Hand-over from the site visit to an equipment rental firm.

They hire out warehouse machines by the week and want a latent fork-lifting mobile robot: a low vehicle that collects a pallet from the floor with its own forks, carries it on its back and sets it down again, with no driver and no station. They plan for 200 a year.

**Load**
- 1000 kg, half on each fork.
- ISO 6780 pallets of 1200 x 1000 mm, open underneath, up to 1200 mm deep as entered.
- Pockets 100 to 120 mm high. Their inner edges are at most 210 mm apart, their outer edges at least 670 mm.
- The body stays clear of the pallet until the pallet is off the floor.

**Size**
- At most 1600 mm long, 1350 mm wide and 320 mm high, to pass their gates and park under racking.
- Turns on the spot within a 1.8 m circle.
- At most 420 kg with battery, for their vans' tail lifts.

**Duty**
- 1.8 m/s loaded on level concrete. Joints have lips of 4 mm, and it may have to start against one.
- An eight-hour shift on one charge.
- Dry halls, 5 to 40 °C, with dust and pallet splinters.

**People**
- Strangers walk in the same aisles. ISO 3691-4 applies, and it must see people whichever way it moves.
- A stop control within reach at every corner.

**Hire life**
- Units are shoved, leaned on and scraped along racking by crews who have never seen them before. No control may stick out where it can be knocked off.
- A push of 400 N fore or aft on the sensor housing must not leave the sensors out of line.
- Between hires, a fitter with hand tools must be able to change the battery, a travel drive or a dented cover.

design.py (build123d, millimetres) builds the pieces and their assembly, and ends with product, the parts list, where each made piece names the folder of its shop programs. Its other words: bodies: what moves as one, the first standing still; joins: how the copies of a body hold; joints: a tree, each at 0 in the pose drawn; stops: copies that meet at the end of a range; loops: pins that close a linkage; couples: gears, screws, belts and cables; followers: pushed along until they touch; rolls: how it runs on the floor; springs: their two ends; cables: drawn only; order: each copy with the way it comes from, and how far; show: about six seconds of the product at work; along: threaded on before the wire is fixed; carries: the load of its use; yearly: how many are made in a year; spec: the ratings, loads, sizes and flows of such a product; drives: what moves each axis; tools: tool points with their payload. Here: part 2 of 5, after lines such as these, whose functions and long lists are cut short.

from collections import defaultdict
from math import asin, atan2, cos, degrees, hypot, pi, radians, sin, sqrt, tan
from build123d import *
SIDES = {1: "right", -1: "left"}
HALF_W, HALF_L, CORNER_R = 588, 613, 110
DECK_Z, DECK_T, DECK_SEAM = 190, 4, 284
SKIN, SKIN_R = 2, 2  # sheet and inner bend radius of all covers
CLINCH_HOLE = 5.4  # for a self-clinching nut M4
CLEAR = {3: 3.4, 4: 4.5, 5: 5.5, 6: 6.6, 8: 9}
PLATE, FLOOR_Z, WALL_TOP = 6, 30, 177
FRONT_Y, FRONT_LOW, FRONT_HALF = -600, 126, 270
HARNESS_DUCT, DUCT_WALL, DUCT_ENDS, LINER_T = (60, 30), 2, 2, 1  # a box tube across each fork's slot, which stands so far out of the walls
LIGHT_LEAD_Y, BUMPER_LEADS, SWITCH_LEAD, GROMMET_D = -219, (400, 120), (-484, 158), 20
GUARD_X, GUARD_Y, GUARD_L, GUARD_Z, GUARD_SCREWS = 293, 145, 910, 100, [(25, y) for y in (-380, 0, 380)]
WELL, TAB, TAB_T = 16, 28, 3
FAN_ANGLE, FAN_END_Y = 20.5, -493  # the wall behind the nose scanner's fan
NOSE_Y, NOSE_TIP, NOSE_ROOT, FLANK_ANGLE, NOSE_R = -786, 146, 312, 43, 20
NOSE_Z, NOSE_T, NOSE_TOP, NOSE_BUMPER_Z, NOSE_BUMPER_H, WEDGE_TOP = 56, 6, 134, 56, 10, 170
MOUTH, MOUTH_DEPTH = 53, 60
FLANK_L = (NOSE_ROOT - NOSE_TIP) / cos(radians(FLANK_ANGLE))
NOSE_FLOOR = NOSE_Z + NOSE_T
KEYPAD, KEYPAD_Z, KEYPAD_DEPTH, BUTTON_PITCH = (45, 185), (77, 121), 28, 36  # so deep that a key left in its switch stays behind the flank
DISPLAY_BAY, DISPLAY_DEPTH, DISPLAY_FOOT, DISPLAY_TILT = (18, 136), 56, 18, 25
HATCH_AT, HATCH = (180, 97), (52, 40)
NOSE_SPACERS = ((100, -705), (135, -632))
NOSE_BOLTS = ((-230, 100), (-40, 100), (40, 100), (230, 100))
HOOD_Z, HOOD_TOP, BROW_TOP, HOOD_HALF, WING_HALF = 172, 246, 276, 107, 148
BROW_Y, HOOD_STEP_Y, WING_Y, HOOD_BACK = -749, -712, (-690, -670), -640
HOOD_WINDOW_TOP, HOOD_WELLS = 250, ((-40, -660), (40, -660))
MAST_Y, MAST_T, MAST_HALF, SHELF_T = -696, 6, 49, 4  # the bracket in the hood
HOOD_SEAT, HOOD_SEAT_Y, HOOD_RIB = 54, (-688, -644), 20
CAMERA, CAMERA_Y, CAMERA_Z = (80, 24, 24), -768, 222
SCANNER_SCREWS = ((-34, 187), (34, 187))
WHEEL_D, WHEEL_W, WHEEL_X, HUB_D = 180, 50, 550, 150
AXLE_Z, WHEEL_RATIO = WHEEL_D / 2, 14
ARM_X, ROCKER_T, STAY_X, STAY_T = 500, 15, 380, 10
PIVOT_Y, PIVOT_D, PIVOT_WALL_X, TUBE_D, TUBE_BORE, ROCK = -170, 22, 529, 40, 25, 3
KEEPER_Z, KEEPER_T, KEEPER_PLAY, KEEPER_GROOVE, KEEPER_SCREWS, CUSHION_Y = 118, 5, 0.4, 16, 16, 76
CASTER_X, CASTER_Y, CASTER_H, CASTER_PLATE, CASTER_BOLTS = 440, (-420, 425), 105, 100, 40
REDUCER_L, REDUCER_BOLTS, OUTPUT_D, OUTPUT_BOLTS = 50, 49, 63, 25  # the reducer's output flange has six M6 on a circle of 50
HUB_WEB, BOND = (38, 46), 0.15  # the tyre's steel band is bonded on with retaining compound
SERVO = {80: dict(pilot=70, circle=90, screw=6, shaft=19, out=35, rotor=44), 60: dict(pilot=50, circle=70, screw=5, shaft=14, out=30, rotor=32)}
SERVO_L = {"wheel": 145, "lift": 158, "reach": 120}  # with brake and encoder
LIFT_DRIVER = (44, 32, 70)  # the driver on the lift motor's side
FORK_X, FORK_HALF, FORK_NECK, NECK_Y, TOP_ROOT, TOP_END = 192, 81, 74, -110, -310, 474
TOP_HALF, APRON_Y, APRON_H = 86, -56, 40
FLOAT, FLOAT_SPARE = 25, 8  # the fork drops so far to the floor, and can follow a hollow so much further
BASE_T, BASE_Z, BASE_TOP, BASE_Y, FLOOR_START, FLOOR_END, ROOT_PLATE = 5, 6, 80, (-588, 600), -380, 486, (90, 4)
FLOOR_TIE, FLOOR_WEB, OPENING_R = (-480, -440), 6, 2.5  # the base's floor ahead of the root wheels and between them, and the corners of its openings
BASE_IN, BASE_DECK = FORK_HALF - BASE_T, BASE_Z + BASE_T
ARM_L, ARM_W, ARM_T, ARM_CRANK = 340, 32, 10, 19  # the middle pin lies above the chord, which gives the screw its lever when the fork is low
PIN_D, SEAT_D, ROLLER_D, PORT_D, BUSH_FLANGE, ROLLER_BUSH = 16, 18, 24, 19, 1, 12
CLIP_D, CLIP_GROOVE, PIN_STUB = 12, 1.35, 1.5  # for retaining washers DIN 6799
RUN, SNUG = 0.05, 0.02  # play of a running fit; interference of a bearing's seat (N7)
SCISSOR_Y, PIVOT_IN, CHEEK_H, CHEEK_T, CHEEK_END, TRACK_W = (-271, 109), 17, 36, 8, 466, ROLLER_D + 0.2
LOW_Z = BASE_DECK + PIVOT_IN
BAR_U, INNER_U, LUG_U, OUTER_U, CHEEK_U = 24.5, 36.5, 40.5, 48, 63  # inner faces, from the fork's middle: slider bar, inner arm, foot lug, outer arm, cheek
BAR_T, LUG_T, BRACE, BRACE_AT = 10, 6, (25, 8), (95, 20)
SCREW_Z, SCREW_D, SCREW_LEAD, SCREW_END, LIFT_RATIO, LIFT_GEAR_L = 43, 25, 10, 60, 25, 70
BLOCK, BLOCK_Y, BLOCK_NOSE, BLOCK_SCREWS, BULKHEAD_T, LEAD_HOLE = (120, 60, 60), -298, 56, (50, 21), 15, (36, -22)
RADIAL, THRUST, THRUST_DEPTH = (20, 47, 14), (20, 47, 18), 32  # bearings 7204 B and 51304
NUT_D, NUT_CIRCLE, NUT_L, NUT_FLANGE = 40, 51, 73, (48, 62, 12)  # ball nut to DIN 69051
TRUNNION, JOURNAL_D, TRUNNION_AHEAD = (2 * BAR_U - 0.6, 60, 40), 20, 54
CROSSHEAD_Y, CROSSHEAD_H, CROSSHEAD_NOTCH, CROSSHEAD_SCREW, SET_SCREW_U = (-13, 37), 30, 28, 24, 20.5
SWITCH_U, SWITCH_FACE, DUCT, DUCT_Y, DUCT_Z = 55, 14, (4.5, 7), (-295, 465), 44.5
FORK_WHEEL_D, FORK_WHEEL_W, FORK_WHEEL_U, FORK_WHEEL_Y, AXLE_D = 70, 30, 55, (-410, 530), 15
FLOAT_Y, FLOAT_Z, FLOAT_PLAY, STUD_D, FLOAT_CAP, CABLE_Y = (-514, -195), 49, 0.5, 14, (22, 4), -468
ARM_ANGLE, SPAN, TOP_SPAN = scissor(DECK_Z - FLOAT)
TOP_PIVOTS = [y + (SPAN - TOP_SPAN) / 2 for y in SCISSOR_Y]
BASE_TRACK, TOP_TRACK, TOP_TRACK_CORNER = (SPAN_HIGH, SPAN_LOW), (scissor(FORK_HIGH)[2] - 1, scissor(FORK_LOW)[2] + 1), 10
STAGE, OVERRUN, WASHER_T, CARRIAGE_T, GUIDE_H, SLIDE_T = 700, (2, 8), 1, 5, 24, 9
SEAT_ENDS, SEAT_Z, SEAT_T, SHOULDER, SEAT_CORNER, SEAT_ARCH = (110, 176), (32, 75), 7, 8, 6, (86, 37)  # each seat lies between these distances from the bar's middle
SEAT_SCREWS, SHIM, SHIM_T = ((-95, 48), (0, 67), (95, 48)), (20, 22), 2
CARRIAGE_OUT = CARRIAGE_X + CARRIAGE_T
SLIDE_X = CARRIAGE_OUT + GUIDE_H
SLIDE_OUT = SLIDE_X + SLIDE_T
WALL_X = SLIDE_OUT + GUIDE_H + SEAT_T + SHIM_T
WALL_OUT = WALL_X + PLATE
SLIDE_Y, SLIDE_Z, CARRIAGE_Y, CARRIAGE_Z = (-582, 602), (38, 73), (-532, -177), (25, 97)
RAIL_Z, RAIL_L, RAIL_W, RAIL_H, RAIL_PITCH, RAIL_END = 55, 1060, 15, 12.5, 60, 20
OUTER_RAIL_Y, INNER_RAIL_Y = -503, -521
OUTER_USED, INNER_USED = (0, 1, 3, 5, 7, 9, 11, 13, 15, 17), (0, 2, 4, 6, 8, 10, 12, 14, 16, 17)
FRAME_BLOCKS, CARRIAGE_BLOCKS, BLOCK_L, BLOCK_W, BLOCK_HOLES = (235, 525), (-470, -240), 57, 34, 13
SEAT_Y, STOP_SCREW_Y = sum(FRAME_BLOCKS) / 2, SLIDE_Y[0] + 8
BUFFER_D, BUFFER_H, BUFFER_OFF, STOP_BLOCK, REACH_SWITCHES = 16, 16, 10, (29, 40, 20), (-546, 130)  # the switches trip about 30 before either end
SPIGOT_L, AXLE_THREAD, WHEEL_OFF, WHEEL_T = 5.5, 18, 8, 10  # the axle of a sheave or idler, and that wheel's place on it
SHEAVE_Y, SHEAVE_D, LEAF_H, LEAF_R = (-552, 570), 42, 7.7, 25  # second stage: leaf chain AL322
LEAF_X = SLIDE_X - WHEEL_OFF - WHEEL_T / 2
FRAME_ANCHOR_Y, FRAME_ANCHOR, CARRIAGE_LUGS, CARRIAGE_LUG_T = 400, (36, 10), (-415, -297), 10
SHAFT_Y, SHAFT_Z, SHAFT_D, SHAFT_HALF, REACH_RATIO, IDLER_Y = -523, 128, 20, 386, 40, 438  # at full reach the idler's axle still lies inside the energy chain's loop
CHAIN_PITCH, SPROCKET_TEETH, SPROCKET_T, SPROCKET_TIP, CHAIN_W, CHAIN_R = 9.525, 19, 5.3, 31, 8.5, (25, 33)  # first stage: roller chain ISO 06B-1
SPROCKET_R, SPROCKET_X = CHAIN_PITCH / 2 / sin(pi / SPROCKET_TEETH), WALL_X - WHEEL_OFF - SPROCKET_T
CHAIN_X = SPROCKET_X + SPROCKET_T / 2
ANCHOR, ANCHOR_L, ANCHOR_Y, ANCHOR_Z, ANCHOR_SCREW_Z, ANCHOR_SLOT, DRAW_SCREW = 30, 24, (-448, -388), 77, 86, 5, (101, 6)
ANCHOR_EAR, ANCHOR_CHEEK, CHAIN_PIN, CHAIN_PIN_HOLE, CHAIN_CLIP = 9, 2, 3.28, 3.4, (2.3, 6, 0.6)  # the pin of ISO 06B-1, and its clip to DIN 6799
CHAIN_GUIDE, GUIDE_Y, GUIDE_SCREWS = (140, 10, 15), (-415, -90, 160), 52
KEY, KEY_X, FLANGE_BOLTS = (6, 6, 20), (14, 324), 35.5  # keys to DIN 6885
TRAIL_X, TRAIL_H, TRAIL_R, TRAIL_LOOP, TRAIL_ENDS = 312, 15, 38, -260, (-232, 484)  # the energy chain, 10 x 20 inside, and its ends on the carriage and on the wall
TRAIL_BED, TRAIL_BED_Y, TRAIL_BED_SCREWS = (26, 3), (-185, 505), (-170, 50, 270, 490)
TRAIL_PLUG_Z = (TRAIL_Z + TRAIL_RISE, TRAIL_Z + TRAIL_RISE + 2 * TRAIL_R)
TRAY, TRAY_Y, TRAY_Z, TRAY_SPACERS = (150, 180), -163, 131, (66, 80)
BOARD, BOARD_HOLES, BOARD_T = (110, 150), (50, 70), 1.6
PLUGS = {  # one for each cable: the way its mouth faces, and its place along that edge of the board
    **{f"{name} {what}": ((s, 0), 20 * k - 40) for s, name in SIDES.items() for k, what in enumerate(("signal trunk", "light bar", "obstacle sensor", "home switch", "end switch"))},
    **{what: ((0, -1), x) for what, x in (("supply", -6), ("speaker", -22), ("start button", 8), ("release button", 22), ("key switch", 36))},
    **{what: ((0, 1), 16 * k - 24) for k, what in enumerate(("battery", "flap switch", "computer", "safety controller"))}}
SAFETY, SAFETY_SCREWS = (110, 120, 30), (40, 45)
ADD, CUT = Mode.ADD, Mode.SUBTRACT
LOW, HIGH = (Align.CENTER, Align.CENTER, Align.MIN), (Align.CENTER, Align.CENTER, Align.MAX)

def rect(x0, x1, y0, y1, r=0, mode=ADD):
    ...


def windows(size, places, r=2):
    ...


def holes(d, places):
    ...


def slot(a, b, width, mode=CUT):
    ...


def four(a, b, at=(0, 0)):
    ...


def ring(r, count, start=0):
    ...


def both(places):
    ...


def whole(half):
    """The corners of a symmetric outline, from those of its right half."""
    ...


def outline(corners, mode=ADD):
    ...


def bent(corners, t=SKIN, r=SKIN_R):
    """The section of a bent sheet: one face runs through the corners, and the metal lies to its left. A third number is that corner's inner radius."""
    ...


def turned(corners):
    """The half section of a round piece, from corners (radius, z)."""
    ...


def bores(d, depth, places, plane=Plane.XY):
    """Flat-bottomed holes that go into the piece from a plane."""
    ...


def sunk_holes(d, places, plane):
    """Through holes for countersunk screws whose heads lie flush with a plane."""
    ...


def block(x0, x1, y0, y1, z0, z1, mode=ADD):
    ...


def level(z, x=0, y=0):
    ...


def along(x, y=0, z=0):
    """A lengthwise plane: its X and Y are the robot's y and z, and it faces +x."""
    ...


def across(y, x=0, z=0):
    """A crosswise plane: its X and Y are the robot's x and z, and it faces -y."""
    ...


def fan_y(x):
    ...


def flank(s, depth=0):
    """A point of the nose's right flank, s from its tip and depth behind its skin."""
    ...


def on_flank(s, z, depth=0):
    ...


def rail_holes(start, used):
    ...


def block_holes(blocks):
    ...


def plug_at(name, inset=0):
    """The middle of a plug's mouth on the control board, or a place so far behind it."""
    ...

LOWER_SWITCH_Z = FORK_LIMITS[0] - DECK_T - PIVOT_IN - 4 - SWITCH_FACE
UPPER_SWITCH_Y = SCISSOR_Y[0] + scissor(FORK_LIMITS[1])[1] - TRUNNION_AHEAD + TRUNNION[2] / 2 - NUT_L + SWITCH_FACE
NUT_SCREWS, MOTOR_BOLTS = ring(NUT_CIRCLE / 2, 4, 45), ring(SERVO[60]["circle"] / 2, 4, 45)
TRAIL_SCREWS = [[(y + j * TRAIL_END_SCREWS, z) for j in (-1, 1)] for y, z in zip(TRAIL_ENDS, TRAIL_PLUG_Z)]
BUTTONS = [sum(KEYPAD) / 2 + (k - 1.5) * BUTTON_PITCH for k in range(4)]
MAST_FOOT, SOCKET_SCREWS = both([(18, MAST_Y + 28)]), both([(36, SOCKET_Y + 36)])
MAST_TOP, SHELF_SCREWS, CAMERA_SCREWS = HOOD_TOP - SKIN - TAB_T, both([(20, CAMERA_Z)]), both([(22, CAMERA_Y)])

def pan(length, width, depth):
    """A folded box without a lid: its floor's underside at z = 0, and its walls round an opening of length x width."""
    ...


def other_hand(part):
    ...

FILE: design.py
# ---------------------------------------------------------------- nose


def make_nose_base():
    back = FRONT_Y - PLATE
    with BuildPart() as base:
        with BuildSketch(level(NOSE_Z)):
            outline(whole([(NOSE_TIP, NOSE_Y, NOSE_R + SKIN), flank(FLANK_L), (NOSE_ROOT, back - 14)]))
            holes(6, both(NOSE_SPACERS) + MAST_FOOT)
            holes(5, SOCKET_SCREWS)
        extrude(amount=NOSE_T)
        with BuildSketch(along(0)):
            bent([(back - 14, NOSE_Z), (back, NOSE_Z), (back, FRONT_LOW - 6)], NOSE_T, NOSE_T)
        extrude(amount=NOSE_ROOT - SKIN - 2, both=True)
        bores(CLEAR[6], NOSE_T, NOSE_BOLTS, across(back - NOSE_T))
    return base.part


def nose_wall(corners):
    with BuildSketch(level(NOSE_FLOOR)) as section:
        bent(corners)
    extrude(section.sketch, amount=NOSE_TOP - NOSE_FLOOR)


def flank_window(s, z, size):
    with BuildSketch(on_flank(s, z)) as opening:
        RectangleRounded(*size, 5)
    extrude(opening.sketch, amount=-SKIN, mode=CUT)


NOSE_FRONT = [(MOUTH, NOSE_Y + MOUTH_DEPTH), (MOUTH, NOSE_Y), (NOSE_TIP, NOSE_Y, NOSE_R)]
NOSE_REAR = [flank(FLANK_L), (NOSE_ROOT, -HALF_L - 2)]


def make_right_nose_wall():
    with BuildPart() as wall:
        nose_wall(NOSE_FRONT + NOSE_REAR)
        flank_window(sum(KEYPAD) / 2, sum(KEYPAD_Z) / 2, (KEYPAD[1] - KEYPAD[0], KEYPAD_Z[1] - KEYPAD_Z[0]))
    return wall.part


def make_left_nose_wall():
    with BuildPart() as wall:
        nose_wall(NOSE_FRONT + [flank(DISPLAY_BAY[0]), flank(DISPLAY_BAY[0], DISPLAY_DEPTH)])
        mirror(about=Plane.YZ, mode=Mode.REPLACE)
    return wall.part


def make_left_nose_flank():
    with BuildPart() as wall:
        nose_wall([flank(DISPLAY_BAY[1], DISPLAY_DEPTH), flank(DISPLAY_BAY[1])] + NOSE_REAR)
        flank_window(*HATCH_AT, HATCH)
        mirror(about=Plane.YZ, mode=Mode.REPLACE)
    return wall.part


DISPLAY_RUN = (NOSE_TOP - SKIN - NOSE_FLOOR) * tan(radians(DISPLAY_TILT))


def nose_top(bay):
    x, edge = NOSE_ROOT - SKIN, FLANK_L - SKIN * tan(radians(45 - FLANK_ANGLE / 2))
    with BuildPart() as top:
        with BuildSketch():
            outline([(MOUTH + SKIN, NOSE_Y + SKIN, SKIN_R), (NOSE_TIP - SKIN * tan(radians(FLANK_ANGLE / 2)), NOSE_Y + SKIN, NOSE_R), *bay,
                     (*flank(edge, SKIN), SKIN_R), (x, fan_y(x) + 4), (FRONT_HALF + 4, FRONT_Y - PLATE + 1), (FRONT_HALF + 2, FRONT_Y - PLATE - 1), (MOUTH + SKIN, FRONT_Y - PLATE - 1)])
            holes(CLEAR[6], NOSE_SPACERS)
            windows((30, 22), [(80, -624)], 6)  # cables
        extrude(amount=SKIN)
    return top.part


def make_right_nose_top():
    return nose_top([])


def make_left_nose_top():
    a, b, deep = DISPLAY_BAY[0] - SKIN, DISPLAY_BAY[1] + SKIN, DISPLAY_FOOT + DISPLAY_RUN
    return nose_top([(*flank(a, SKIN), SKIN_R), flank(a, DISPLAY_DEPTH), flank(a + SKIN, DISPLAY_DEPTH), flank(a + SKIN, deep), flank(b - SKIN, deep),
                     flank(b - SKIN, DISPLAY_DEPTH), flank(b, DISPLAY_DEPTH), (*flank(b, SKIN), SKIN_R)])


def make_keypad_pan():
    with BuildPart() as keypad:
        add(pan(KEYPAD[1] - KEYPAD[0] + 4, KEYPAD_Z[1] - KEYPAD_Z[0], KEYPAD_DEPTH))
        bores(19.2, SKIN, [(s - sum(KEYPAD) / 2, 0) for s in BUTTONS], level(SKIN))
    return keypad.part


DISPLAY_PLATE = (DISPLAY_BAY[1] - DISPLAY_BAY[0], round(hypot(DISPLAY_RUN, NOSE_TOP - SKIN - NOSE_FLOOR)) - 2)


def make_display_plate():
    with BuildPart() as plate:
        with BuildSketch():
            Rectangle(*DISPLAY_PLATE)
            windows((40, 20), [(0, 0)], 4)  # the display's plug
        extrude(amount=SKIN)
    return plate.part


def make_wedge_wall():
    with BuildPart() as wall:
        with BuildSketch():
            rect(0, (NOSE_ROOT - MOUTH - 2 * SKIN - 1) / cos(radians(FAN_ANGLE)), 0, WEDGE_TOP - SKIN - NOSE_TOP)
        extrude(amount=SKIN)
    return wall.part


def make_wedge_top():
    x, y = MOUTH + SKIN, FRONT_Y - PLATE - 1
    with BuildPart() as top:
        with BuildSketch():
            outline([(x, fan_y(x)), (FRONT_HALF + 4, fan_y(FRONT_HALF + 4)), (FRONT_HALF + 4, y), (x, y)])
            holes(14, NOSE_SPACERS[1:])  # for the driver
        extrude(amount=SKIN)
    return top.part


def make_scanner_mast():
    with BuildPart() as mast:
        with BuildSketch(along(0)):
            bent([(HOOD_BACK - 6, MAST_TOP), (MAST_Y, MAST_TOP), (MAST_Y, NOSE_FLOOR), (MAST_Y + 46, NOSE_FLOOR)], MAST_T, MAST_T)
        extrude(amount=MAST_HALF, both=True)
        bores(5, MAST_T, HOOD_WELLS, level(MAST_TOP))
        bores(12, MAST_T, MAST_FOOT, level(MAST_TOP))  # for the driver
        bores(CLEAR[6], MAST_T, MAST_FOOT, level(NOSE_FLOOR + MAST_T))
        bores(CLEAR[5], MAST_T, SCANNER_SCREWS, across(MAST_Y))
        bores(CLEAR[4], MAST_T, SHELF_SCREWS, across(MAST_Y))
        bores(GROMMET_D, MAST_T, [(0, SCANNER_SCREWS[0][1]), (0, NOSE_FLOOR + 28)], across(MAST_Y))
    return mast.part


def make_camera_shelf():
    with BuildPart() as shelf:
        with BuildSketch(along(0)):
            bent([(CAMERA_Y - 10, CAMERA_Z - 10), (MAST_Y, CAMERA_Z - 10), (MAST_Y, CAMERA_Z + 13)], SHELF_T, SHELF_T)
        extrude(amount=32, both=True)
        bores(CLEAR[4], SHELF_T, CAMERA_SCREWS, level(CAMERA_Z - 6))
        bores(4, SHELF_T, SHELF_SCREWS, across(MAST_Y - SHELF_T))
    return shelf.part


HOOD_PLAN = [(HOOD_HALF, NOSE_Y, NOSE_R), (HOOD_HALF, WING_Y[0]), (WING_HALF, WING_Y[1]), (WING_HALF, HOOD_BACK)]
ROOF_LINE = [(HOOD_BACK, HOOD_TOP), (HOOD_STEP_Y, HOOD_TOP), (BROW_Y, BROW_TOP), (NOSE_Y, BROW_TOP)]


def make_hood_wall():
    with BuildPart() as wall:
        with BuildSketch(level(HOOD_Z)):
            bent([(-p[0], *p[1:]) for p in reversed(HOOD_PLAN)] + HOOD_PLAN)
        extrude(amount=BROW_TOP - SKIN - HOOD_Z)
        with BuildSketch(along(0)):  # its upper edge follows the roof
            bent(ROOF_LINE)
            outline([(HOOD_BACK, HOOD_TOP - 1), (HOOD_BACK, BROW_TOP), (BROW_Y, BROW_TOP - 1), (HOOD_STEP_Y, HOOD_TOP - 1)])
        extrude(amount=WING_HALF, both=True, mode=CUT)
        with BuildSketch(across(NOSE_Y + SKIN)):
            outline(whole([(MOUTH, HOOD_Z), (MOUTH, HOOD_WINDOW_TOP, 15)]))
        extrude(amount=SKIN, mode=CUT)
    return wall.part


def make_hood_roof():
    with BuildPart() as roof:
        with BuildSketch(along(0)):
            bent(ROOF_LINE)
        extrude(amount=WING_HALF, both=True)
        with BuildSketch(level(HOOD_Z)):
            outline(whole([(HOOD_HALF, NOSE_Y, NOSE_R + SKIN), (HOOD_HALF, WING_Y[0], SKIN_R), (WING_HALF, WING_Y[1], SKIN_R + SKIN), (WING_HALF, HOOD_BACK)]))
            windows((WELL, WELL), HOOD_WELLS)
        extrude(amount=BROW_TOP, mode=Mode.INTERSECT)
    return roof.part


def make_hood_seat():
    with BuildPart() as seat:
        with BuildSketch():
            rect(-HOOD_SEAT, HOOD_SEAT, *HOOD_SEAT_Y)
            holes(CLEAR[5], HOOD_WELLS)
        extrude(amount=TAB_T)
    return seat.part


def make_hood_rib():
    """Carries a push on the brow back to the seat."""
    back, front, low, high = HOOD_BACK - SKIN, NOSE_Y + SKIN, HOOD_TOP - SKIN, BROW_TOP - SKIN
    ahead = SKIN * tan(atan2(BROW_TOP - HOOD_TOP, HOOD_STEP_Y - BROW_Y) / 2)
    with BuildPart() as rib:
        with BuildSketch():
            outline([(back, low), (HOOD_STEP_Y - ahead, low, SKIN_R + SKIN), (BROW_Y - ahead, high, SKIN_R), (front, high), (front, high - HOOD_RIB),
                     (BROW_Y - 8, high - HOOD_RIB, 10), (HOOD_STEP_Y - 8, low - HOOD_RIB, 10), (back, low - HOOD_RIB)])
        extrude(amount=SKIN)
    return rib.part


def make_hood_back():
    with BuildPart() as back:
        with BuildSketch():
            rect(-WING_HALF + SKIN, WING_HALF - SKIN, HOOD_Z, HOOD_TOP - SKIN)
        extrude(amount=SKIN)
    return back.part



CASTER_FRONT, CASTER_REAR = CASTER_Y[0] - CASTER_PLATE / 2, CASTER_Y[0] + CASTER_PLATE / 2


def make_rocker_arm():
    """Carries the drive module behind its pivot and the front caster ahead of it."""
    low, high = AXLE_Z - 34, AXLE_Z + 34
    with BuildPart() as arm:
        with BuildSketch():
            outline([(0, low), (0, high), (PIVOT_Y, high), (CASTER_REAR + 20, CASTER_H + 40, 60), (CASTER_FRONT, CASTER_H + 24, 6), (CASTER_FRONT, CASTER_H),
                     (CASTER_REAR + 26, CASTER_H, 30), (PIVOT_Y - CUSHION_Y - 18, low, 16)])
            with Locations((0, AXLE_Z)):
                Circle(60)
            holes(SERVO[80]["pilot"], [(0, AXLE_Z)])
            holes(6, [(y, AXLE_Z + z) for y, z in ring(SERVO[80]["circle"] / 2, 4, 45)])
            holes(8, [(y, AXLE_Z + z) for y, z in ring(REDUCER_BOLTS, 4)])
            holes(TUBE_D + 0.4, [(PIVOT_Y, AXLE_Z)])
        extrude(amount=ROCKER_T)
    return arm.part


def make_rocker_stay():
    with BuildPart() as stay:
        with BuildSketch():
            outline([(PIVOT_Y + 30, AXLE_Z - 30, 20), (PIVOT_Y + 30, AXLE_Z + 30, 20), (CASTER_REAR, CASTER_H + 34, 60), (CASTER_FRONT, CASTER_H + 20, 6), (CASTER_FRONT, CASTER_H),
                     (CASTER_REAR + 26, CASTER_H, 30), (PIVOT_Y - 20, AXLE_Z - 30, 20)])
            holes(TUBE_D + 0.4, [(PIVOT_Y, AXLE_Z)])
        extrude(amount=STAY_T)
    return stay.part


def make_rocker_plate():
    with BuildPart() as plate:
        with BuildSketch():
            rect(STAY_X + STAY_T - CASTER_X, ARM_X - CASTER_X, -CASTER_PLATE / 2, CASTER_PLATE / 2)
            holes(8, four(CASTER_BOLTS, CASTER_BOLTS))
        extrude(amount=10)
    return plate.part


TUBE_X, TUBE_L = WALL_OUT + 2, PIVOT_WALL_X - WALL_OUT - 4
TUBE_SECTION = [(TUBE_BORE / 2 + 0.5, 0), (TUBE_D / 2 - 0.5, 0), (TUBE_D / 2, 0.5), (TUBE_D / 2, TUBE_L - 0.5), (TUBE_D / 2 - 0.5, TUBE_L), (TUBE_BORE / 2 + 0.5, TUBE_L),
                (TUBE_BORE / 2, TUBE_L - 0.5), (TUBE_BORE / 2, 0.5)]


def make_rocker_tube():
    """Its bore, the seat of both bushes, is reamed through after welding."""
    with BuildPart() as tube:
        revolve(turned(TUBE_SECTION))
    return tube.part


def rocker_pin_section():
    r, groove = (PIVOT_D - RUN) / 2, PIVOT_WALL_X + PLATE - WALL_X
    near, far, end = groove - KEEPER_PLAY, groove + KEEPER_T + KEEPER_PLAY, groove + KEEPER_T + 7
    return [(0, 0), (r - 1, 0), (r, 1), (r, near), (KEEPER_GROOVE / 2, near), (KEEPER_GROOVE / 2, far), (r, far), (r, end - 1), (r - 1, end), (0, end)]


def make_rocker_pin():
    with BuildPart() as pin:
        revolve(turned(rocker_pin_section()))
    return pin.part


def make_keeper_plate():
    with BuildPart() as keeper:
        with BuildSketch():
            rect(-KEEPER_SCREWS - 11, KEEPER_SCREWS + 11, AXLE_Z + KEEPER_GROOVE / 2 + 0.3 - KEEPER_Z, 11, 3)
            holes(CLEAR[6], both([(KEEPER_SCREWS, 0)]))
        extrude(amount=KEEPER_T)
    return keeper.part


HUB_SEAT = (HUB_D - BOND) / 2
HUB_SECTION = [(HUB_D / 2 - 7, 0), (HUB_SEAT - 1, 0), (HUB_SEAT, 1), (HUB_SEAT, WHEEL_W - 1), (HUB_SEAT - 1, WHEEL_W), (HUB_D / 2 - 8, WHEEL_W), (HUB_D / 2 - 12, HUB_WEB[1]),
               (16, HUB_WEB[1]), (16, HUB_WEB[0] + 2), (OUTPUT_D / 2, HUB_WEB[0] + 2), (OUTPUT_D / 2, HUB_WEB[0] + 0.5), (OUTPUT_D / 2 + 0.5, HUB_WEB[0]),
               (HUB_D / 2 - 11, HUB_WEB[0]), (HUB_D / 2 - 8, HUB_WEB[0] - 3), (HUB_D / 2 - 8, 1)]


def make_wheel_hub():
    with BuildPart() as hub:
        revolve(turned(HUB_SECTION))
        with Locations(*ring(OUTPUT_BOLTS, 6)):
            Hole(CLEAR[6] / 2)
    return hub.part


# ---------------------------------------------------------------- reach


def make_cross_shaft():
    with BuildPart() as shaft:
        Cylinder(SHAFT_D / 2, 2 * SHAFT_HALF, rotation=(0, 90, 0))
        chamfer(shaft.edges().filter_by(GeomType.CIRCLE), 1)
        with BuildSketch(level(SHAFT_D / 2)):
            with Locations(*both([(x, 0) for x in KEY_X])):
                SlotOverall(KEY[2], KEY[0])
        extrude(amount=-3.5, mode=CUT)
    return shaft.part


def grooved(r, z):
    """The corners of a clip's groove that begins at z."""
    return [(r, z), (CLIP_D / 2, z), (CLIP_D / 2, z + CLIP_GROOVE), (r, z + CLIP_GROOVE)]


PIN_R, AXLE_CLIP = (PIN_D - RUN) / 2, WHEEL_OFF + WHEEL_T + BUSH_FLANGE + 0.2
AXLE_END = AXLE_CLIP + CLIP_GROOVE + PIN_STUB
CHAIN_AXLE_SECTION = [(0, -SPIGOT_L), (PIN_R - 0.5, -SPIGOT_L), (PIN_R, 0.5 - SPIGOT_L), (PIN_R, 0), (14, 0), (14, WHEEL_OFF - 0.1), (PIN_R, WHEEL_OFF - 0.1),
                      *grooved(PIN_R, AXLE_CLIP), (PIN_R, AXLE_END - 0.5), (PIN_R - 0.5, AXLE_END), (0, AXLE_END)]


def make_chain_axle():
    """Carries a sheave on the slide, or an idler on the side wall. A screw from behind draws its spigot into a reamed hole."""
    with BuildPart() as axle:
        revolve(turned(CHAIN_AXLE_SECTION))
        bores(6, AXLE_THREAD, [(0, 0)], Plane((0, 0, -SPIGOT_L), z_dir=(0, 0, -1)))
    return axle.part


def make_seat_bar():
    """Holds both rail blocks of a side, on seats and shoulders that are milled in one set-up. It is screwed to the wall at three shimmed points, so that the wall can't twist it."""
    (start, end), (z0, z1) = SEAT_ENDS, SEAT_Z
    with BuildPart() as bar:
        with BuildSketch():
            rect(-end, end, z0, z1, 3)
            rect(-SEAT_ARCH[0], SEAT_ARCH[0], 0, SEAT_ARCH[1], 3, CUT)  # over the leaf chains' anchor
            holes(CLEAR[4], block_holes([y - SEAT_Y for y in FRAME_BLOCKS]))
            holes(8, SEAT_SCREWS)
        extrude(amount=SEAT_T + SHOULDER)
        with BuildSketch(level(SEAT_T)):
            for s in SIDES:
                rect(s * start, s * 2 * end, RAIL_Z - BLOCK_W / 2, 2 * z1, SEAT_CORNER)
        extrude(amount=SHOULDER, mode=CUT)
    return bar.part


def make_slide_bar():
    """The intermediate slide: a rail on each ground face, a sheave at each end, and a tab for the chain's anchors. Nothing is welded to it."""
    (y0, y1), (z0, z1), front, rear, top = SLIDE_Y, SLIDE_Z, ANCHOR_Y[0] - 20, ANCHOR_Y[1] + 20, ANCHOR_SCREW_Z + 9
    with BuildPart() as bar:
        with BuildSketch():
            outline([(y0, z0, 3), (y1, z0, 3), (y1, z1, 3), (rear, z1, 6), (rear, top, 6), (front, top, 6), (front, z1, 6), (y0, z1, 3)])
            holes(4, [(y, RAIL_Z) for y in rail_holes(OUTER_RAIL_Y, OUTER_USED) + rail_holes(INNER_RAIL_Y, INNER_USED)])
            holes(PIN_D, [(y, RAIL_Z) for y in SHEAVE_Y])
            holes(CLEAR[6], [(STOP_SCREW_Y, RAIL_Z)])
            holes(10, [(y, FLOAT_Z + FLOAT) for y in FLOAT_Y])  # for the key of the float caps' screws
            for y in ANCHOR_Y:
                slot((y - ANCHOR_SLOT, ANCHOR_SCREW_Z), (y + ANCHOR_SLOT, ANCHOR_SCREW_Z), CLEAR[8])
        extrude(amount=SLIDE_T)
        bores(3, 8, [(y, -SLIDE_T / 2) for y in TRAIL_BED_SCREWS], Plane((0, z1, 0), (1, 0, 0), (0, 1, 0)))
    return bar.part


def make_stop_block():
    """Meets the buffer at either end of the stroke, and is the flag of both reach switches. The front axle's screw passes through it."""
    middle = STOP_BLOCK[2] / 2
    with BuildPart() as stop:
        with BuildSketch():
            rect(SLIDE_OUT, SLIDE_OUT + STOP_BLOCK[0], SLIDE_Y[0], SLIDE_Y[0] + STOP_BLOCK[1])
        extrude(amount=STOP_BLOCK[2])
        sunk_holes(6, [(SHEAVE_Y[0], middle)], along(SLIDE_OUT + STOP_BLOCK[0]))
        bores(6, AXLE_THREAD, [(0, 0)], Plane((SLIDE_OUT, STOP_SCREW_Y, middle), z_dir=(-1, 0, 0)))
    return stop.part


def make_slide_nose():
    """Leads the outer rail past a pallet's runner. The rear axle's screw holds it, and the rail's end keeps it from turning."""
    start, out, tip = OUTER_RAIL_Y + RAIL_L + 0.2, SLIDE_OUT + RAIL_H, SLIDE_Y[1] - 1
    with BuildPart() as nose:
        with BuildSketch():
            outline([(SLIDE_OUT, start), (out, start), (out, SHEAVE_Y[1] + 11, 10), (SLIDE_OUT + 2, tip), (SLIDE_OUT, tip)])
        extrude(amount=STOP_BLOCK[2])
        sunk_holes(6, [(SHEAVE_Y[1], STOP_BLOCK[2] / 2)], along(out))
    return nose.part


ANCHOR_SLOT_W, ANCHOR_MIDDLE = CHAIN_W + 0.2, CHAIN_X - SLIDE_OUT
ANCHOR_REBATE, ANCHOR_ROOF = SHAFT_Z - CHAIN_R[1] + 0.3, SHAFT_Z - CHAIN_R[0] + 0.5
CLEVIS = [ANCHOR_MIDDLE + j * (ANCHOR_SLOT_W / 2 + ANCHOR_CHEEK) for j in (-1, 1)]  # the outer faces of its cheeks
CHAIN_PIN_AT, CHAIN_GRIP = ((ANCHOR_L + ANCHOR_EAR) / 2, SHAFT_Z - SPROCKET_R), CLEVIS[1] - CLEVIS[0] + 0.15


def make_chain_anchor(slotted=True):
    """Stands on the slide's tab, and a screw draws the two anchors together. A through pin holds the chain's last inner link between two ears,
    which end short of the next outer plates. The ears at the other end serve when it is the other anchor."""
    half, ear, top = ANCHOR_L / 2, ANCHOR_L / 2 + ANCHOR_EAR, ANCHOR_Z + ANCHOR
    with BuildPart() as anchor:
        block(-half, half, ANCHOR_Z, top, 0, CLEVIS[0])
        block(-ear, ear, ANCHOR_Z, top, *CLEVIS)
        bores(8, ANCHOR_MIDDLE, [(0, -ANCHOR_SCREW_Z)], Plane((0, 0, 0), (1, 0, 0), (0, 0, -1)))
        bores(CLEAR[6], ANCHOR_L, [DRAW_SCREW], along(half))
        bores(CHAIN_PIN_HOLE, CLEVIS[1] - CLEVIS[0], both([CHAIN_PIN_AT]), level(CLEVIS[1]))
        if slotted:
            block(-ear, ear, ANCHOR_Z, ANCHOR_REBATE, *CLEVIS, CUT)
            block(-ear, ear, ANCHOR_Z, ANCHOR_ROOF, ANCHOR_MIDDLE - ANCHOR_SLOT_W / 2, ANCHOR_MIDDLE + ANCHOR_SLOT_W / 2, CUT)
    return anchor.part


def make_chain_guide():
    """A run of the roller chain slides on it. Its ends are ramps."""
    length, high, wide = CHAIN_GUIDE
    with BuildPart() as guide:
        with BuildSketch():
            outline(whole([((length + high) / 2, -high / 2), ((length - high) / 2, high / 2)]))
        extrude(amount=wide)
        sunk_holes(3, both([(GUIDE_SCREWS, 0)]), level(wide))
    return guide.part


def make_slide_tray():
    """The energy chain's lower run lies on it."""
    with BuildPart() as tray:
        with BuildSketch():
            rect(-TRAIL_BED[0] / 2, TRAIL_BED[0] / 2, *TRAIL_BED_Y, 6)
        extrude(amount=TRAIL_BED[1])
        sunk_holes(3, [(SLIDE_X + SLIDE_T / 2 - TRAIL_X, y) for y in TRAIL_BED_SCREWS], level(TRAIL_BED[1]))
    return tray.part


def make_chain_guard():
    """Hangs from the top frame, between the fork's slot and the chain."""
    with BuildPart() as guard:
        with BuildSketch(across(GUARD_L / 2)):
            bent([(34, WALL_TOP), (0, WALL_TOP), (0, GUARD_Z)])
        extrude(amount=GUARD_L)
        bores(CLINCH_HOLE, SKIN, GUARD_SCREWS, level(WALL_TOP))
    return guard.part


def make_right_carriage():
    """The front stud hangs at its slot's upper end. The rear slot is longer, so that a lift which closes too far only tilts the fork."""
    inside = Plane((0, 0, 0), (1, 0, 0), (0, 0, -1))
    with BuildPart() as carriage:
        with BuildSketch():
            rect(*CARRIAGE_Y, *CARRIAGE_Z, 4)
            for y, spare in zip(FLOAT_Y, (0, FLOAT_SPARE)):
                slot((y, FLOAT_Z - FLOAT_SPARE), (y, FLOAT_Z + FLOAT + spare), STUD_D + 0.4)
            rect(CABLE_Y - 22, CABLE_Y + 22, TRAIL_PLUG_Z[0] - 7, CARRIAGE_Z[1] + 10, 4, CUT)
        extrude(amount=CARRIAGE_T)
        sunk_holes(4, [(y, -z) for y, z in block_holes(CARRIAGE_BLOCKS)], inside)
        sunk_holes(3, [(y, -z) for y, z in TRAIL_SCREWS[0]], inside)
    return carriage.part


def make_left_carriage():
    return other_hand(make_right_carriage())


def make_carriage_lug():
    """Holds the moving end of a leaf chain, whose two nuts tension and lock it."""
    z = RAIL_Z + LEAF_R
    with BuildPart() as lug:
        with BuildSketch():
            outline([(CARRIAGE_OUT, z - 22), (CARRIAGE_OUT + 6, z - 22), (LEAF_X + 6.5, z - 6, 4), (LEAF_X + 6.5, z + 5.5, 3), (CARRIAGE_OUT, z + 5.5)])
            holes(CLEAR[6], [(LEAF_X, z)])
        extrude(amount=CARRIAGE_LUG_T)
    return lug.part


SHEAVE_RIM, SHEAVE_FLANGE = SHEAVE_D / 2 + 3, 1.1
SHEAVE_SECTION = [(SEAT_D / 2, 0), (SHEAVE_RIM, 0), (SHEAVE_RIM, SHEAVE_FLANGE), (SHEAVE_D / 2, SHEAVE_FLANGE), (SHEAVE_D / 2, WHEEL_T - SHEAVE_FLANGE),
                  (SHEAVE_RIM, WHEEL_T - SHEAVE_FLANGE), (SHEAVE_RIM, WHEEL_T), (SEAT_D / 2 + 0.4, WHEEL_T), (SEAT_D / 2, WHEEL_T - 0.4)]


def make_sheave():
    with BuildPart() as sheave:
        revolve(turned(SHEAVE_SECTION))
    return sheave.part



PIN_PORTS = [(y + dy, LOW_Z) for y in SCISSOR_Y for dy in (0, SPAN, SPAN + CROSSHEAD_SCREW)]
SET_SCREWS = both([(SET_SCREW_U, y + SPAN) for y in SCISSOR_Y])

def make_fork_base():
    """Open at its front end, where motor and gearbox are drawn out. The floor holds the walls on both sides of the root wheels, whose axles twist them."""
    with BuildPart() as base:
        with BuildSketch(across(BASE_Y[1])):
            bent([(-FORK_HALF, BASE_TOP), (-FORK_HALF, BASE_Z), (FORK_HALF, BASE_Z), (FORK_HALF, BASE_TOP)], BASE_T, BASE_T)
        extrude(amount=BASE_Y[1] - BASE_Y[0])
        with BuildSketch(along(0)):  # open for the motor and the wheels
            for y0, y1 in ((BASE_Y[0] - BASE_T, FLOOR_TIE[0]), (FLOOR_TIE[1], FLOOR_START), (FLOOR_END, BASE_Y[1] + BASE_T)):
                rect(y0, y1, 0, BASE_DECK + BASE_T + 3, OPENING_R)
        extrude(amount=FORK_HALF, both=True, mode=CUT)
        block(-FLOOR_WEB / 2, FLOOR_WEB / 2, FLOOR_TIE[1], FLOOR_START, BASE_Z, BASE_DECK)
        fillet(base.edges().filter_by(Axis.Z).filter_by_position(Axis.X, -FLOOR_WEB, FLOOR_WEB), OPENING_R)
        block(-FORK_HALF, FORK_HALF, CABLE_Y - 24, CABLE_Y + 22, TRAIL_PLUG_Z[0] - FLOAT - 7, BASE_TOP, CUT)
        bores(20.2, 2 * FORK_HALF, [(y, FORK_WHEEL_D / 2) for y in FORK_WHEEL_Y], along(FORK_HALF))
        bores(PORT_D, 2 * FORK_HALF, PIN_PORTS, along(FORK_HALF))
        bores(STUD_D, 2 * FORK_HALF, [(y, FLOAT_Z) for y in FLOAT_Y], along(FORK_HALF))
        bores(10, BASE_T, SET_SCREWS, level(BASE_DECK))  # for the key
        bores(3, BASE_T, [(0, UPPER_SWITCH_Y)], level(BASE_DECK))
    return base.part


def cheek(start, pins, track, corner):
    """Holds the fixed pins and the roller tracks of both scissors, all of which are finished after welding. Its welded edge lies on Y = 0."""
    r = TRACK_W / 2
    with BuildPart() as plate:
        with BuildSketch():
            rect(start, CHEEK_END, 0, CHEEK_H)
            holes(PIN_D, [(y, PIVOT_IN) for y in pins])
            for y in pins:
                rect(y + track[0] - r, y + track[1] + r, PIVOT_IN - r, PIVOT_IN + r, corner, CUT)
        extrude(amount=CHEEK_T)
    return plate.part


def make_base_cheek():
    """The tracks' ends are the lift's stops; their corners are square, so that a disc cutter can run out."""
    return cheek(BLOCK_Y, SCISSOR_Y, BASE_TRACK, 1.5)


def make_top_cheek():
    return cheek(TOP_PIVOTS[0] - PIVOT_IN, TOP_PIVOTS, TOP_TRACK, TOP_TRACK_CORNER)


def make_foot_lug():
    """With the cheek it holds a foot pin on both sides of the arm."""
    with BuildPart() as lug:
        with BuildSketch():
            outline(whole([(PIVOT_IN, 0), (PIVOT_IN, 2 * PIVOT_IN, 14)]))
            holes(PIN_D, [(0, PIVOT_IN)])
        extrude(amount=LUG_T)
    return lug.part


def make_root_plate():
    """Ties the walls together over the motor."""
    with BuildPart() as plate:
        with BuildSketch():
            rect(-BASE_IN, BASE_IN, BASE_Y[0], BASE_Y[0] + ROOT_PLATE[0])
        extrude(amount=ROOT_PLATE[1])
    return plate.part


STUD_L = BASE_T + WASHER_T + CARRIAGE_T + FLOAT_PLAY


def make_float_stud():
    """Welded into the base's wall; it rides in a slot of the carriage."""
    with BuildPart() as stud:
        revolve(turned([(3, 0), (STUD_D / 2 - 2, 0), (STUD_D / 2, 2), (STUD_D / 2, STUD_L - 0.4), (STUD_D / 2 - 0.4, STUD_L), (3, STUD_L)]))
    return stud.part


def make_float_cap():
    with BuildPart() as cap:
        Cylinder(FLOAT_CAP[0] / 2, FLOAT_CAP[1], align=LOW)
        sunk_holes(6, [(0, 0)], level(FLOAT_CAP[1]))
    return cap.part


def make_fork_tip():
    with BuildPart() as tip:
        with BuildSketch(along(0)):
            bent([(BASE_Y[1], BASE_DECK), (BASE_Y[1], BASE_TOP), (FLOOR_END, BASE_TOP)], 3, 3)
        extrude(amount=BASE_IN, both=True)
        bores(19.2, 3, [(0, SCREW_Z)], across(BASE_Y[1] - 3))
    return tip.part


AXLE_GROOVE = FORK_HALF - FORK_WHEEL_U + FORK_WHEEL_W / 2 + 1.1
WHEEL_AXLE_SECTION = [(0, 0), (9, 0), (10, 1), (10, BASE_T), (15, BASE_T), (15, 2 * BASE_T), (7.49, 2 * BASE_T), (7.49, AXLE_GROOVE), (6, AXLE_GROOVE), (6, AXLE_GROOVE + 1.35),
                      (7.49, AXLE_GROOVE + 1.35), (7.49, AXLE_GROOVE + 3.5), (7, AXLE_GROOVE + 4), (0, AXLE_GROOVE + 4)]


def make_wheel_axle():
    with BuildPart() as axle:
        revolve(turned(WHEEL_AXLE_SECTION))
    return axle.part


THRUST_BORE, BLOCK_WEB = SERVO[60]["pilot"], (RADIAL[2] + 1, BLOCK[1] - THRUST_DEPTH)
THRUST_SEAT = (THRUST[1] + 0.3, BLOCK_WEB[1] + 5)


def make_bulkhead():
    """Welded to the base's floor, walls and cheeks. The screw's axis is Z, and the screw draws the thrust block against the upper face."""
    low, high = BASE_DECK - SCREW_Z, BASE_TOP - SCREW_Z
    with BuildPart() as plate:
        with BuildSketch():
            outline(whole([(BASE_IN - BASE_T, low), (BASE_IN, low + BASE_T), (BASE_IN, high)]))
            holes(BLOCK_NOSE + 3, [(0, 0)])
            rect(-20, 20, low, 0, mode=CUT)
            windows((10, 9), both([(BASE_IN, DUCT_Z - SCREW_Z)]))  # the tip sensor's lead
            holes(6, four(*BLOCK_SCREWS))
            holes(8, both([LEAD_HOLE]))
        extrude(amount=BULKHEAD_T)
        bores(3, 8, both([(SWITCH_U, SCREW_Z - LOWER_SWITCH_Z)]), Plane((0, 0, 0), (1, 0, 0), (0, 0, -1)))
    return plate.part


def make_thrust_block():
    """Screwed to the bulkhead, with its nose through it. The screw's axis is Z, and the gearbox sits on the upper face. The bore is relieved round the turning washer, and takes a socket."""
    w, t, h = BLOCK
    seat, wide = (RADIAL[1] - SNUG) / 2, THRUST_BORE / 2
    with BuildPart() as part:
        block(-w / 2, w / 2, -h / 2, h / 2, BULKHEAD_T, t)
        Cylinder(BLOCK_NOSE / 2, BULKHEAD_T, align=LOW)
        revolve(turned([(0, 0), (seat + 0.5, 0), (seat, 0.5), (seat, RADIAL[2]), (19, RADIAL[2]), (19, BLOCK_WEB[0]), (12, BLOCK_WEB[0]), (12, BLOCK_WEB[1]),
                        (THRUST_SEAT[0] / 2, BLOCK_WEB[1]), (THRUST_SEAT[0] / 2, THRUST_SEAT[1]), (wide, THRUST_SEAT[1]), (wide, t - 0.5), (wide + 0.5, t), (0, t)]), mode=CUT)
        bores(5, 14, MOTOR_BOLTS, level(t))
        bores(8, t, both([LEAD_HOLE]), level(t))
        bores(CLEAR[6], t, four(*BLOCK_SCREWS), level(t))
    return part.part


TRUNNION_HALF = BAR_U + BAR_T - 0.3


def make_trunnion():
    """The nut's flange presses on its face at z = 0. It pivots in the slider bars, so that the nut takes no moment."""
    w, h, t = TRUNNION
    with BuildPart() as trunnion:
        block(-w / 2, w / 2, -h / 2, h / 2, -t, 0)
        with BuildSketch(along(0, 0, -t / 2)):
            Circle((JOURNAL_D - RUN) / 2)
        extrude(amount=TRUNNION_HALF, both=True)
        chamfer(trunnion.edges().filter_by(GeomType.CIRCLE).filter_by(lambda e: abs(e.center().X) > w / 2 + 1), 0.5)
        revolve(turned([(0, -t), (NUT_D / 2, -t), (NUT_D / 2, -0.5), (NUT_D / 2 + 0.5, 0), (0, 0)]), mode=CUT)
        bores(6, 17, NUT_SCREWS)
    return trunnion.part


def make_slider_bar():
    """X = 0 at the front scissor's pin."""
    pitch, head, low, high = SCISSOR_Y[1] - SCISSOR_Y[0], SCREW_Z - LOW_Z, -CROSSHEAD_H / 2, 21
    front, end = -TRUNNION_AHEAD - 20, pitch + CROSSHEAD_Y[1]
    with BuildPart() as bar:
        with BuildSketch():
            outline([(front, low, 10), (end, low, 3), (end, high, 6), (-10, high, 30), (-TRUNNION_AHEAD + 10, head + 18, 20), (front, head + 18, 16)])
            holes(PIN_D, [(0, 0), (pitch, 0)])
            holes(JOURNAL_D, [(-TRUNNION_AHEAD, head)])
        extrude(amount=BAR_T)
        sunk_holes(8, [(x + CROSSHEAD_SCREW, 0) for x in (0, pitch)], level(BAR_T))
    return bar.part


def make_left_slider_bar():
    return other_hand(make_slider_bar())


def make_crosshead(notched=True):
    """Joins the slider bars under the screw, and lengthens the seats of the slider pins. Their axis is X."""
    half = CROSSHEAD_H / 2
    with BuildPart() as head:
        block(-BAR_U, BAR_U, *CROSSHEAD_Y, -half, half)
        bores(PIN_D, 2 * BAR_U, [(0, 0)], along(BAR_U))
        for s in SIDES:
            bores(8, 15, [(0, 0)], Plane((s * BAR_U, CROSSHEAD_SCREW, 0), z_dir=(s, 0, 0)))
        bores(4, half, both([(SET_SCREW_U, 0)]), Plane((0, 0, -half), (1, 0, 0), (0, 0, -1)))
        if notched:
            block(-CROSSHEAD_NOTCH / 2, CROSSHEAD_NOTCH / 2, *CROSSHEAD_Y, SCREW_Z - LOW_Z - CROSSHEAD_NOTCH / 2, half, CUT)
    return head.part


def make_scissor_arm():
    """Two are welded to a brace, and then reamed in line."""
    ends, middle = both([(ARM_L / 2, 0)]), (0, ARM_CRANK)
    with BuildPart() as arm:
        with BuildSketch():
            for end in ends:
                slot(end, middle, ARM_W, ADD)
            holes(SEAT_D, [*ends, middle])
        extrude(amount=ARM_T)
    return arm.part


def make_inner_brace():
    with BuildPart() as brace:
        Box(2 * INNER_U, *BRACE)
    return brace.part


def make_outer_brace():
    with BuildPart() as brace:
        Box(2 * OUTER_U, *BRACE)
    return brace.part


def make_fork_top():
    with BuildPart() as top:
        with BuildSketch():
            outline(whole([(FORK_NECK, TOP_ROOT, 2), (FORK_NECK, NECK_Y), (TOP_HALF, NECK_Y), (TOP_HALF, TOP_END)]))
        extrude(amount=DECK_T)
    return top.part


def make_fork_apron():
    """Hangs from the top's edge, and passes outside the base when the fork is low."""
    with BuildPart() as apron:
        with BuildSketch():
            outline([(APRON_Y, 0), (APRON_Y + 20, -APRON_H, 6), (TOP_END, -APRON_H, 3), (TOP_END, 0)])
            holes(PORT_D, [(y, -PIVOT_IN) for y in (TOP_PIVOTS[0] + TOP_SPAN, TOP_PIVOTS[1], TOP_PIVOTS[1] + TOP_SPAN)])  # the shafts pass here
        extrude(amount=SKIN)
    return apron.part


def make_fork_end_plate():
    with BuildPart() as plate:
        with BuildSketch():
            rect(-CHEEK_U - CHEEK_T, CHEEK_U + CHEEK_T, -APRON_H, 0)
        extrude(amount=SKIN)
    return plate.part


def shaft_section(first, second):
    """A shaft with a clip at each end; the clips' inner faces stand at these heights."""
    start, end = first - CLIP_GROOVE - PIN_STUB, second + CLIP_GROOVE + PIN_STUB
    return [(0, start), (PIN_R - 0.5, start), (PIN_R, start + 0.5), *grooved(PIN_R, first - CLIP_GROOVE), *grooved(PIN_R, second), (PIN_R, end - 0.5), (PIN_R - 0.5, end), (0, end)]


# Z counts from the fork's middle
CHEEK_OUT = CHEEK_U + CHEEK_T
TOP_CLIPS, CENTRE_CLIPS, FOOT_CLIPS = (-CHEEK_OUT - 0.4, CHEEK_OUT + 0.4), (-OUTER_U - ARM_T - 0.6, OUTER_U + ARM_T + 0.6), (LUG_U - 0.5, CHEEK_OUT + 0.4)
SET_GROOVE, PULLER_DEPTH = (6.5, 4.2), 14
SLIDER_PIN_SECTION = [(0, CROSSHEAD_NOTCH / 2), (PIN_R - 0.5, CROSSHEAD_NOTCH / 2), (PIN_R, CROSSHEAD_NOTCH / 2 + 0.5),
                      *[(r, SET_SCREW_U + j * SET_GROOVE[1] / 2) for r, j in ((PIN_R, -1), (SET_GROOVE[0], -1), (SET_GROOVE[0], 1), (PIN_R, 1))],
                      (PIN_R, CHEEK_OUT), (PIN_R - 0.5, CHEEK_OUT + 0.5), (0, CHEEK_OUT + 0.5)]


def make_top_shaft():
    with BuildPart() as shaft:
        revolve(turned(shaft_section(*TOP_CLIPS)))
    return shaft.part


def make_centre_shaft():
    with BuildPart() as shaft:
        revolve(turned(shaft_section(*CENTRE_CLIPS)))
    return shaft.part


def make_foot_pin():
    with BuildPart() as pin:
        revolve(turned(shaft_section(*FOOT_CLIPS)))
    return pin.part


def make_slider_pin():
    """A set screw in the groove keeps it, and the thread in its outer end draws it."""
    with BuildPart() as pin:
        revolve(turned(SLIDER_PIN_SECTION))
        bores(6, PULLER_DEPTH, [(0, 0)], level(SLIDER_PIN_SECTION[-1][1]))
    return pin.part


ROLLER_U, INNER_OUT = CHEEK_U - 0.1, INNER_U + ARM_T + BUSH_FLANGE + 0.3
TOP_HUB, SLIDER_HUB = ROLLER_U - OUTER_U - ARM_T - 0.6, ROLLER_U - INNER_OUT
PIVOT_SPACER = (16.5, 20, 15)


def roller_section(hub):
    """The tread runs from z = 0; behind it a flange bears on the cheek, and a hub reaches to the arm."""
    r, bore = ROLLER_D / 2, SEAT_D / 2
    return [(bore, -hub), (11.5, -hub), (11.5, -1.5), (14, -1.5), (14, 0), (r, 0), (r, CHEEK_T - 0.4), (r - 0.4, CHEEK_T), (bore + 0.3, CHEEK_T), (bore, CHEEK_T - 0.3)]


def make_top_roller():
    with BuildPart() as roller:
        revolve(turned(roller_section(TOP_HUB)))
    return roller.part


def make_slider_roller():
    with BuildPart() as roller:
        revolve(turned(roller_section(SLIDER_HUB)))
    return roller.part


def make_pivot_spacer():
    return make_sleeve(*PIVOT_SPACER)


# ---------------------------------------------------------------- electrics


def make_board_tray():
    with BuildPart() as tray:
        with BuildSketch():
            RectangleRounded(*TRAY, 6)
            holes(CLEAR[6], four(*TRAY_SPACERS))
            holes(4.2, four(*BOARD_HOLES))
            holes(CLEAR[4], four(*SAFETY_SCREWS))
        extrude(amount=SKIN)
    return tray.part


def make_control_board():
    with BuildPart() as board:
        with BuildSketch():
            Rectangle(*BOARD)
            holes(3.2, four(*BOARD_HOLES))
            holes(3, [plug_at(name, 4.6) for name in PLUGS])  # pegs of the Micro-Fit 3.0 headers
        extrude(amount=BOARD_T)
    return board.part


# ---------------------------------------------------------------- standard parts

CAP_HEAD = {3: (5.5, 2.5), 4: (7, 3), 5: (8.5, 4), 6: (10, 5), 8: (13, 6)}  # across, hexagon
BUTTON_HEAD = {3: (5.7, 1.65, 2), 4: (7.6, 2.2, 2.5), 5: (9.5, 2.75, 3), 6: (10.5, 3.3, 4), 8: (14, 4.4, 5)}
SUNK_SOCKET = {3: 2, 4: 2.5, 6: 4, 8: 5}


def hexagon(af, z0, z1, mode=ADD):
    with BuildSketch(level(z0)) as section:
        RegularPolygon(af / 2, 6, major_radius=False)
    extrude(section.sketch, amount=z1 - z0, mode=mode)


def shank(d, length):
    return [(0, -length), (d / 2 - 0.1 * d, -length), (d / 2, 0.1 * d - length)]


def make_cap_screw(d, length):  # ISO 4762
    across_head, af = CAP_HEAD[d]
    with BuildPart() as screw:
        revolve(turned([*shank(d, length), (d / 2, 0), (across_head / 2, 0), (across_head / 2, 0.9 * d), (across_head / 2 - 0.1 * d, d), (0, d)]))
        hexagon(af, 0.45 * d, d, CUT)
    return screw.part


def make_button_screw(d, length):  # ISO 7380
    across_head, k, af = BUTTON_HEAD[d]
    with BuildPart() as screw:
        revolve(turned([*shank(d, length), (d / 2, 0), (across_head / 2, 0), (across_head / 2, 0.15 * k), (0.45 * across_head, 0.4 * k), (0.62 * af, k), (0, k)]))
        hexagon(af, 0.4 * k, k, CUT)
    return screw.part


def make_countersunk_screw(d, length):  # ISO 10642
    with BuildPart() as screw:
        revolve(turned([*shank(d, length), (d / 2, -0.62 * d), (1.12 * d, 0), (0, 0)]))
        hexagon(SUNK_SOCKET[d], -0.44 * d, 0, CUT)
    return screw.part


def make_set_screw(d, length):  # ISO 4026
    with BuildPart() as screw:
        revolve(turned([*shank(d, length), (d / 2, 0), (0, 0)]))
        hexagon(d / 2, -2.3, 0, CUT)
    return screw.part


def make_nut(d, af, height):
    with BuildPart() as nut:
        hexagon(af, 0, height)
        Hole(d / 2)
    return nut.part


def make_lock_nut():  # ISO 7040, M6
    with BuildPart() as nut:
        hexagon(10, 0, 5.2)
        revolve(turned([(0, 5.2), (4.7, 5.2), (4, 7), (0, 7)]))
        Hole(3)
    return nut.part


def make_clinch_nut():
    with BuildPart() as nut:
        revolve(turned([(2, -0.9), (CLINCH_HOLE / 2, -0.9), (CLINCH_HOLE / 2, 0), (3.95, 0), (3.95, 2), (2, 2)]))
    return nut.part


def make_sleeve(bore, outside, length):
    """Washers, spacers, ring nuts and the rings of bearings."""
    with BuildPart() as sleeve:
        Cylinder(outside / 2, length, align=LOW)
        Hole(bore / 2)
    return sleeve.part


def make_e_clip(groove, outside, t):  # DIN 6799
    with BuildPart() as clip:
        with BuildSketch():
            Circle(outside / 2)
            holes(groove, [(0, 0)])
            rect(0, outside, -0.42 * groove, 0.42 * groove, mode=CUT)
        extrude(amount=t)
    return clip.part


def make_flanged_bush(bore, outside, length, flange, t):
    """The flange's back is at z = 0, and the bush lies below."""
    with BuildPart() as bush:
        revolve(turned([(bore / 2, -length), (outside / 2 - 0.3, -length), (outside / 2, 0.3 - length), (outside / 2, 0), (flange / 2, 0), (flange / 2, t), (bore / 2, t)]))
    return bush.part


def make_hex_spacer(length):
    with BuildPart() as spacer:
        hexagon(10, 0, length)
        Cylinder(3, 6, align=HIGH)
        bores(6, 12, [(0, 0)], level(length))
    return spacer.part


def make_stud(d, length):
    with BuildPart() as stud:
        revolve(turned([(0, 0), (d / 2, 0), (d / 2, length - 0.48), (d / 2 - 0.45, length), (0, length)]))
    return stud.part


def make_key(width, height, length):  # DIN 6885 A
    with BuildPart() as key:
        with BuildSketch():
            SlotOverall(length, width)
        extrude(amount=height)
    return key.part


def make_shim():
    """Its slot opens toward +Y."""
    with BuildPart() as shim:
        with BuildSketch():
            RectangleRounded(*SHIM, 2)
            slot((0, 0), (0, SHIM[1]), CLEAR[8])
        extrude(amount=SHIM_T)
    return shim.part


def make_duct_liner():
    """The flange's back is at z = 0, and the lip lies below."""
    inside = [size - 2 * DUCT_WALL for size in HARNESS_DUCT]
    with BuildPart() as liner:
        for size, r, length in ((HARNESS_DUCT, 2 * DUCT_WALL, 1.5), (inside, DUCT_WALL, -8)):
            with BuildSketch():
                RectangleRounded(*size, r)
                windows([size - 2 * LINER_T for size in inside], [(0, 0)], DUCT_WALL - LINER_T)
            extrude(amount=length)
    return liner.part


def make_buffer(d, stud):
    with BuildPart() as buffer:
        Cylinder(d / 2, BUFFER_H, align=LOW)
        Cylinder(stud / 2, 6, align=HIGH)
    return buffer.part


# ---------------------------------------------------------------- bought units of the drives


def make_servo_case(size, length, box=(28, 14, 34), inset=16):
    """The flange's face is at z = 0, the shaft points up, and the box of the plug or driver lies toward +Y."""
    s = SERVO[size]
    bolts = ring(s["circle"] / 2, 4, 45)
    with BuildPart() as case:
        with BuildSketch():
            RectangleRounded(size, size, 4)
            holes(CLEAR[s["screw"]], bolts)
        extrude(amount=-7)
        with BuildSketch(level(-7)):
            RectangleRounded(size, size, 4)
            holes(s["screw"] * 2 + 4, bolts)
            for x, y in four(size / 2, size / 2):
                rect(x * 0.76, x, y * 0.76, y, mode=CUT)
        extrude(amount=7 - length)
        Cylinder(s["pilot"] / 2, 3, align=LOW)
        block(-box[0] / 2, box[0] / 2, size / 2, size / 2 + box[1], inset - length, inset + box[2] - length)
        revolve(rotor_section(size, length, 0.03), mode=CUT)
    return case.part


DRIVER_INSET = 4


def make_lift_motor():
    return make_servo_case(60, SERVO_L["lift"], LIFT_DRIVER, DRIVER_INSET)


def rotor_section(size, length, play=0):
    r, core, out = SERVO[size]["shaft"] / 2 + play, SERVO[size]["rotor"] / 2 + 10 * play, SERVO[size]["out"]
    a, b = -20 + 3 * play, 62 - length - 3 * play
    return turned([(0, b - 20), (r, b - 20), (r, b), (core, b), (core, a), (r, a), (r, out), (0, out)])


def shaft_key(shaft, z0, z1, play=0):  # DIN 6885
    w, rise = (6, 2.5) if shaft > 17 else (5, 2)
    block(-w / 2, w / 2, 0, shaft / 2 + rise + play, z0, z1, CUT if play else ADD)


def make_servo_rotor(size, length):
    with BuildPart() as rotor:
        revolve(rotor_section(size, length))
        shaft_key(SERVO[size]["shaft"], SERVO[size]["out"] - 20, SERVO[size]["out"] - 2)
    return rotor.part


def input_section(shaft, length, play=0):
    """A reducer's input: a keyed hub for the motor's shaft, and the sun behind it."""
    r = shaft / 2 + 5 + play
    bore = [(0, -3 * play)] if play else [(0, length - 5), (shaft / 2, length - 5), (shaft / 2, 0)]
    return turned([*bore, (r, -3 * play), (r, length - 4 + 3 * play), (6 + play, length - 4 + 3 * play), (6 + play, length + 3 * play), (0, length + 3 * play)])


def make_reducer_input(shaft, length):
    with BuildPart() as hub:
        revolve(input_section(shaft, length))
        shaft_key(shaft, 0, length - 5, 0.3)
    return hub.part


def hub_output_section(play=0):
    return turned([(0, 27 - 3 * play), (35 + play, 27 - 3 * play), (35 + play, 38 + 3 * play), (OUTPUT_D / 2 + play, 38 + 3 * play), (OUTPUT_D / 2 + play, REDUCER_L), (0, REDUCER_L)])


HUB_INPUT_Z, HUB_INPUT_L, GEAR_INPUT_L, GEAR_FLANGE = -4, 30.9, 31.9, 7


def make_hub_reducer():
    with BuildPart() as housing:
        revolve(turned([(0, -5), (35, -5), (35, 0), (58, 0), (58, 8), (40, 8), (40, 44), (0, 44)]))
        bores(CLEAR[8], 8, ring(REDUCER_BOLTS, 4), level(8))
        revolve(hub_output_section(0.03), mode=CUT)
        revolve(Pos(0, 0, HUB_INPUT_Z) * input_section(SERVO[80]["shaft"], HUB_INPUT_L, 0.03), mode=CUT)
        bores(26, 2, [(0, 0)], level(HUB_INPUT_Z))
        bores(12, 2, [(0, 0)], level(27))
    return housing.part


def make_hub_output():
    with BuildPart() as flange:
        revolve(hub_output_section())
        bores(6, 13, ring(OUTPUT_BOLTS, 6), level(REDUCER_L))
    return flange.part


def make_tyre():
    with BuildPart() as tyre:
        revolve(turned([(HUB_D / 2, 0), (WHEEL_D / 2, 0, 5), (WHEEL_D / 2, WHEEL_W, 5), (HUB_D / 2, WHEEL_W)]))
    return tyre.part
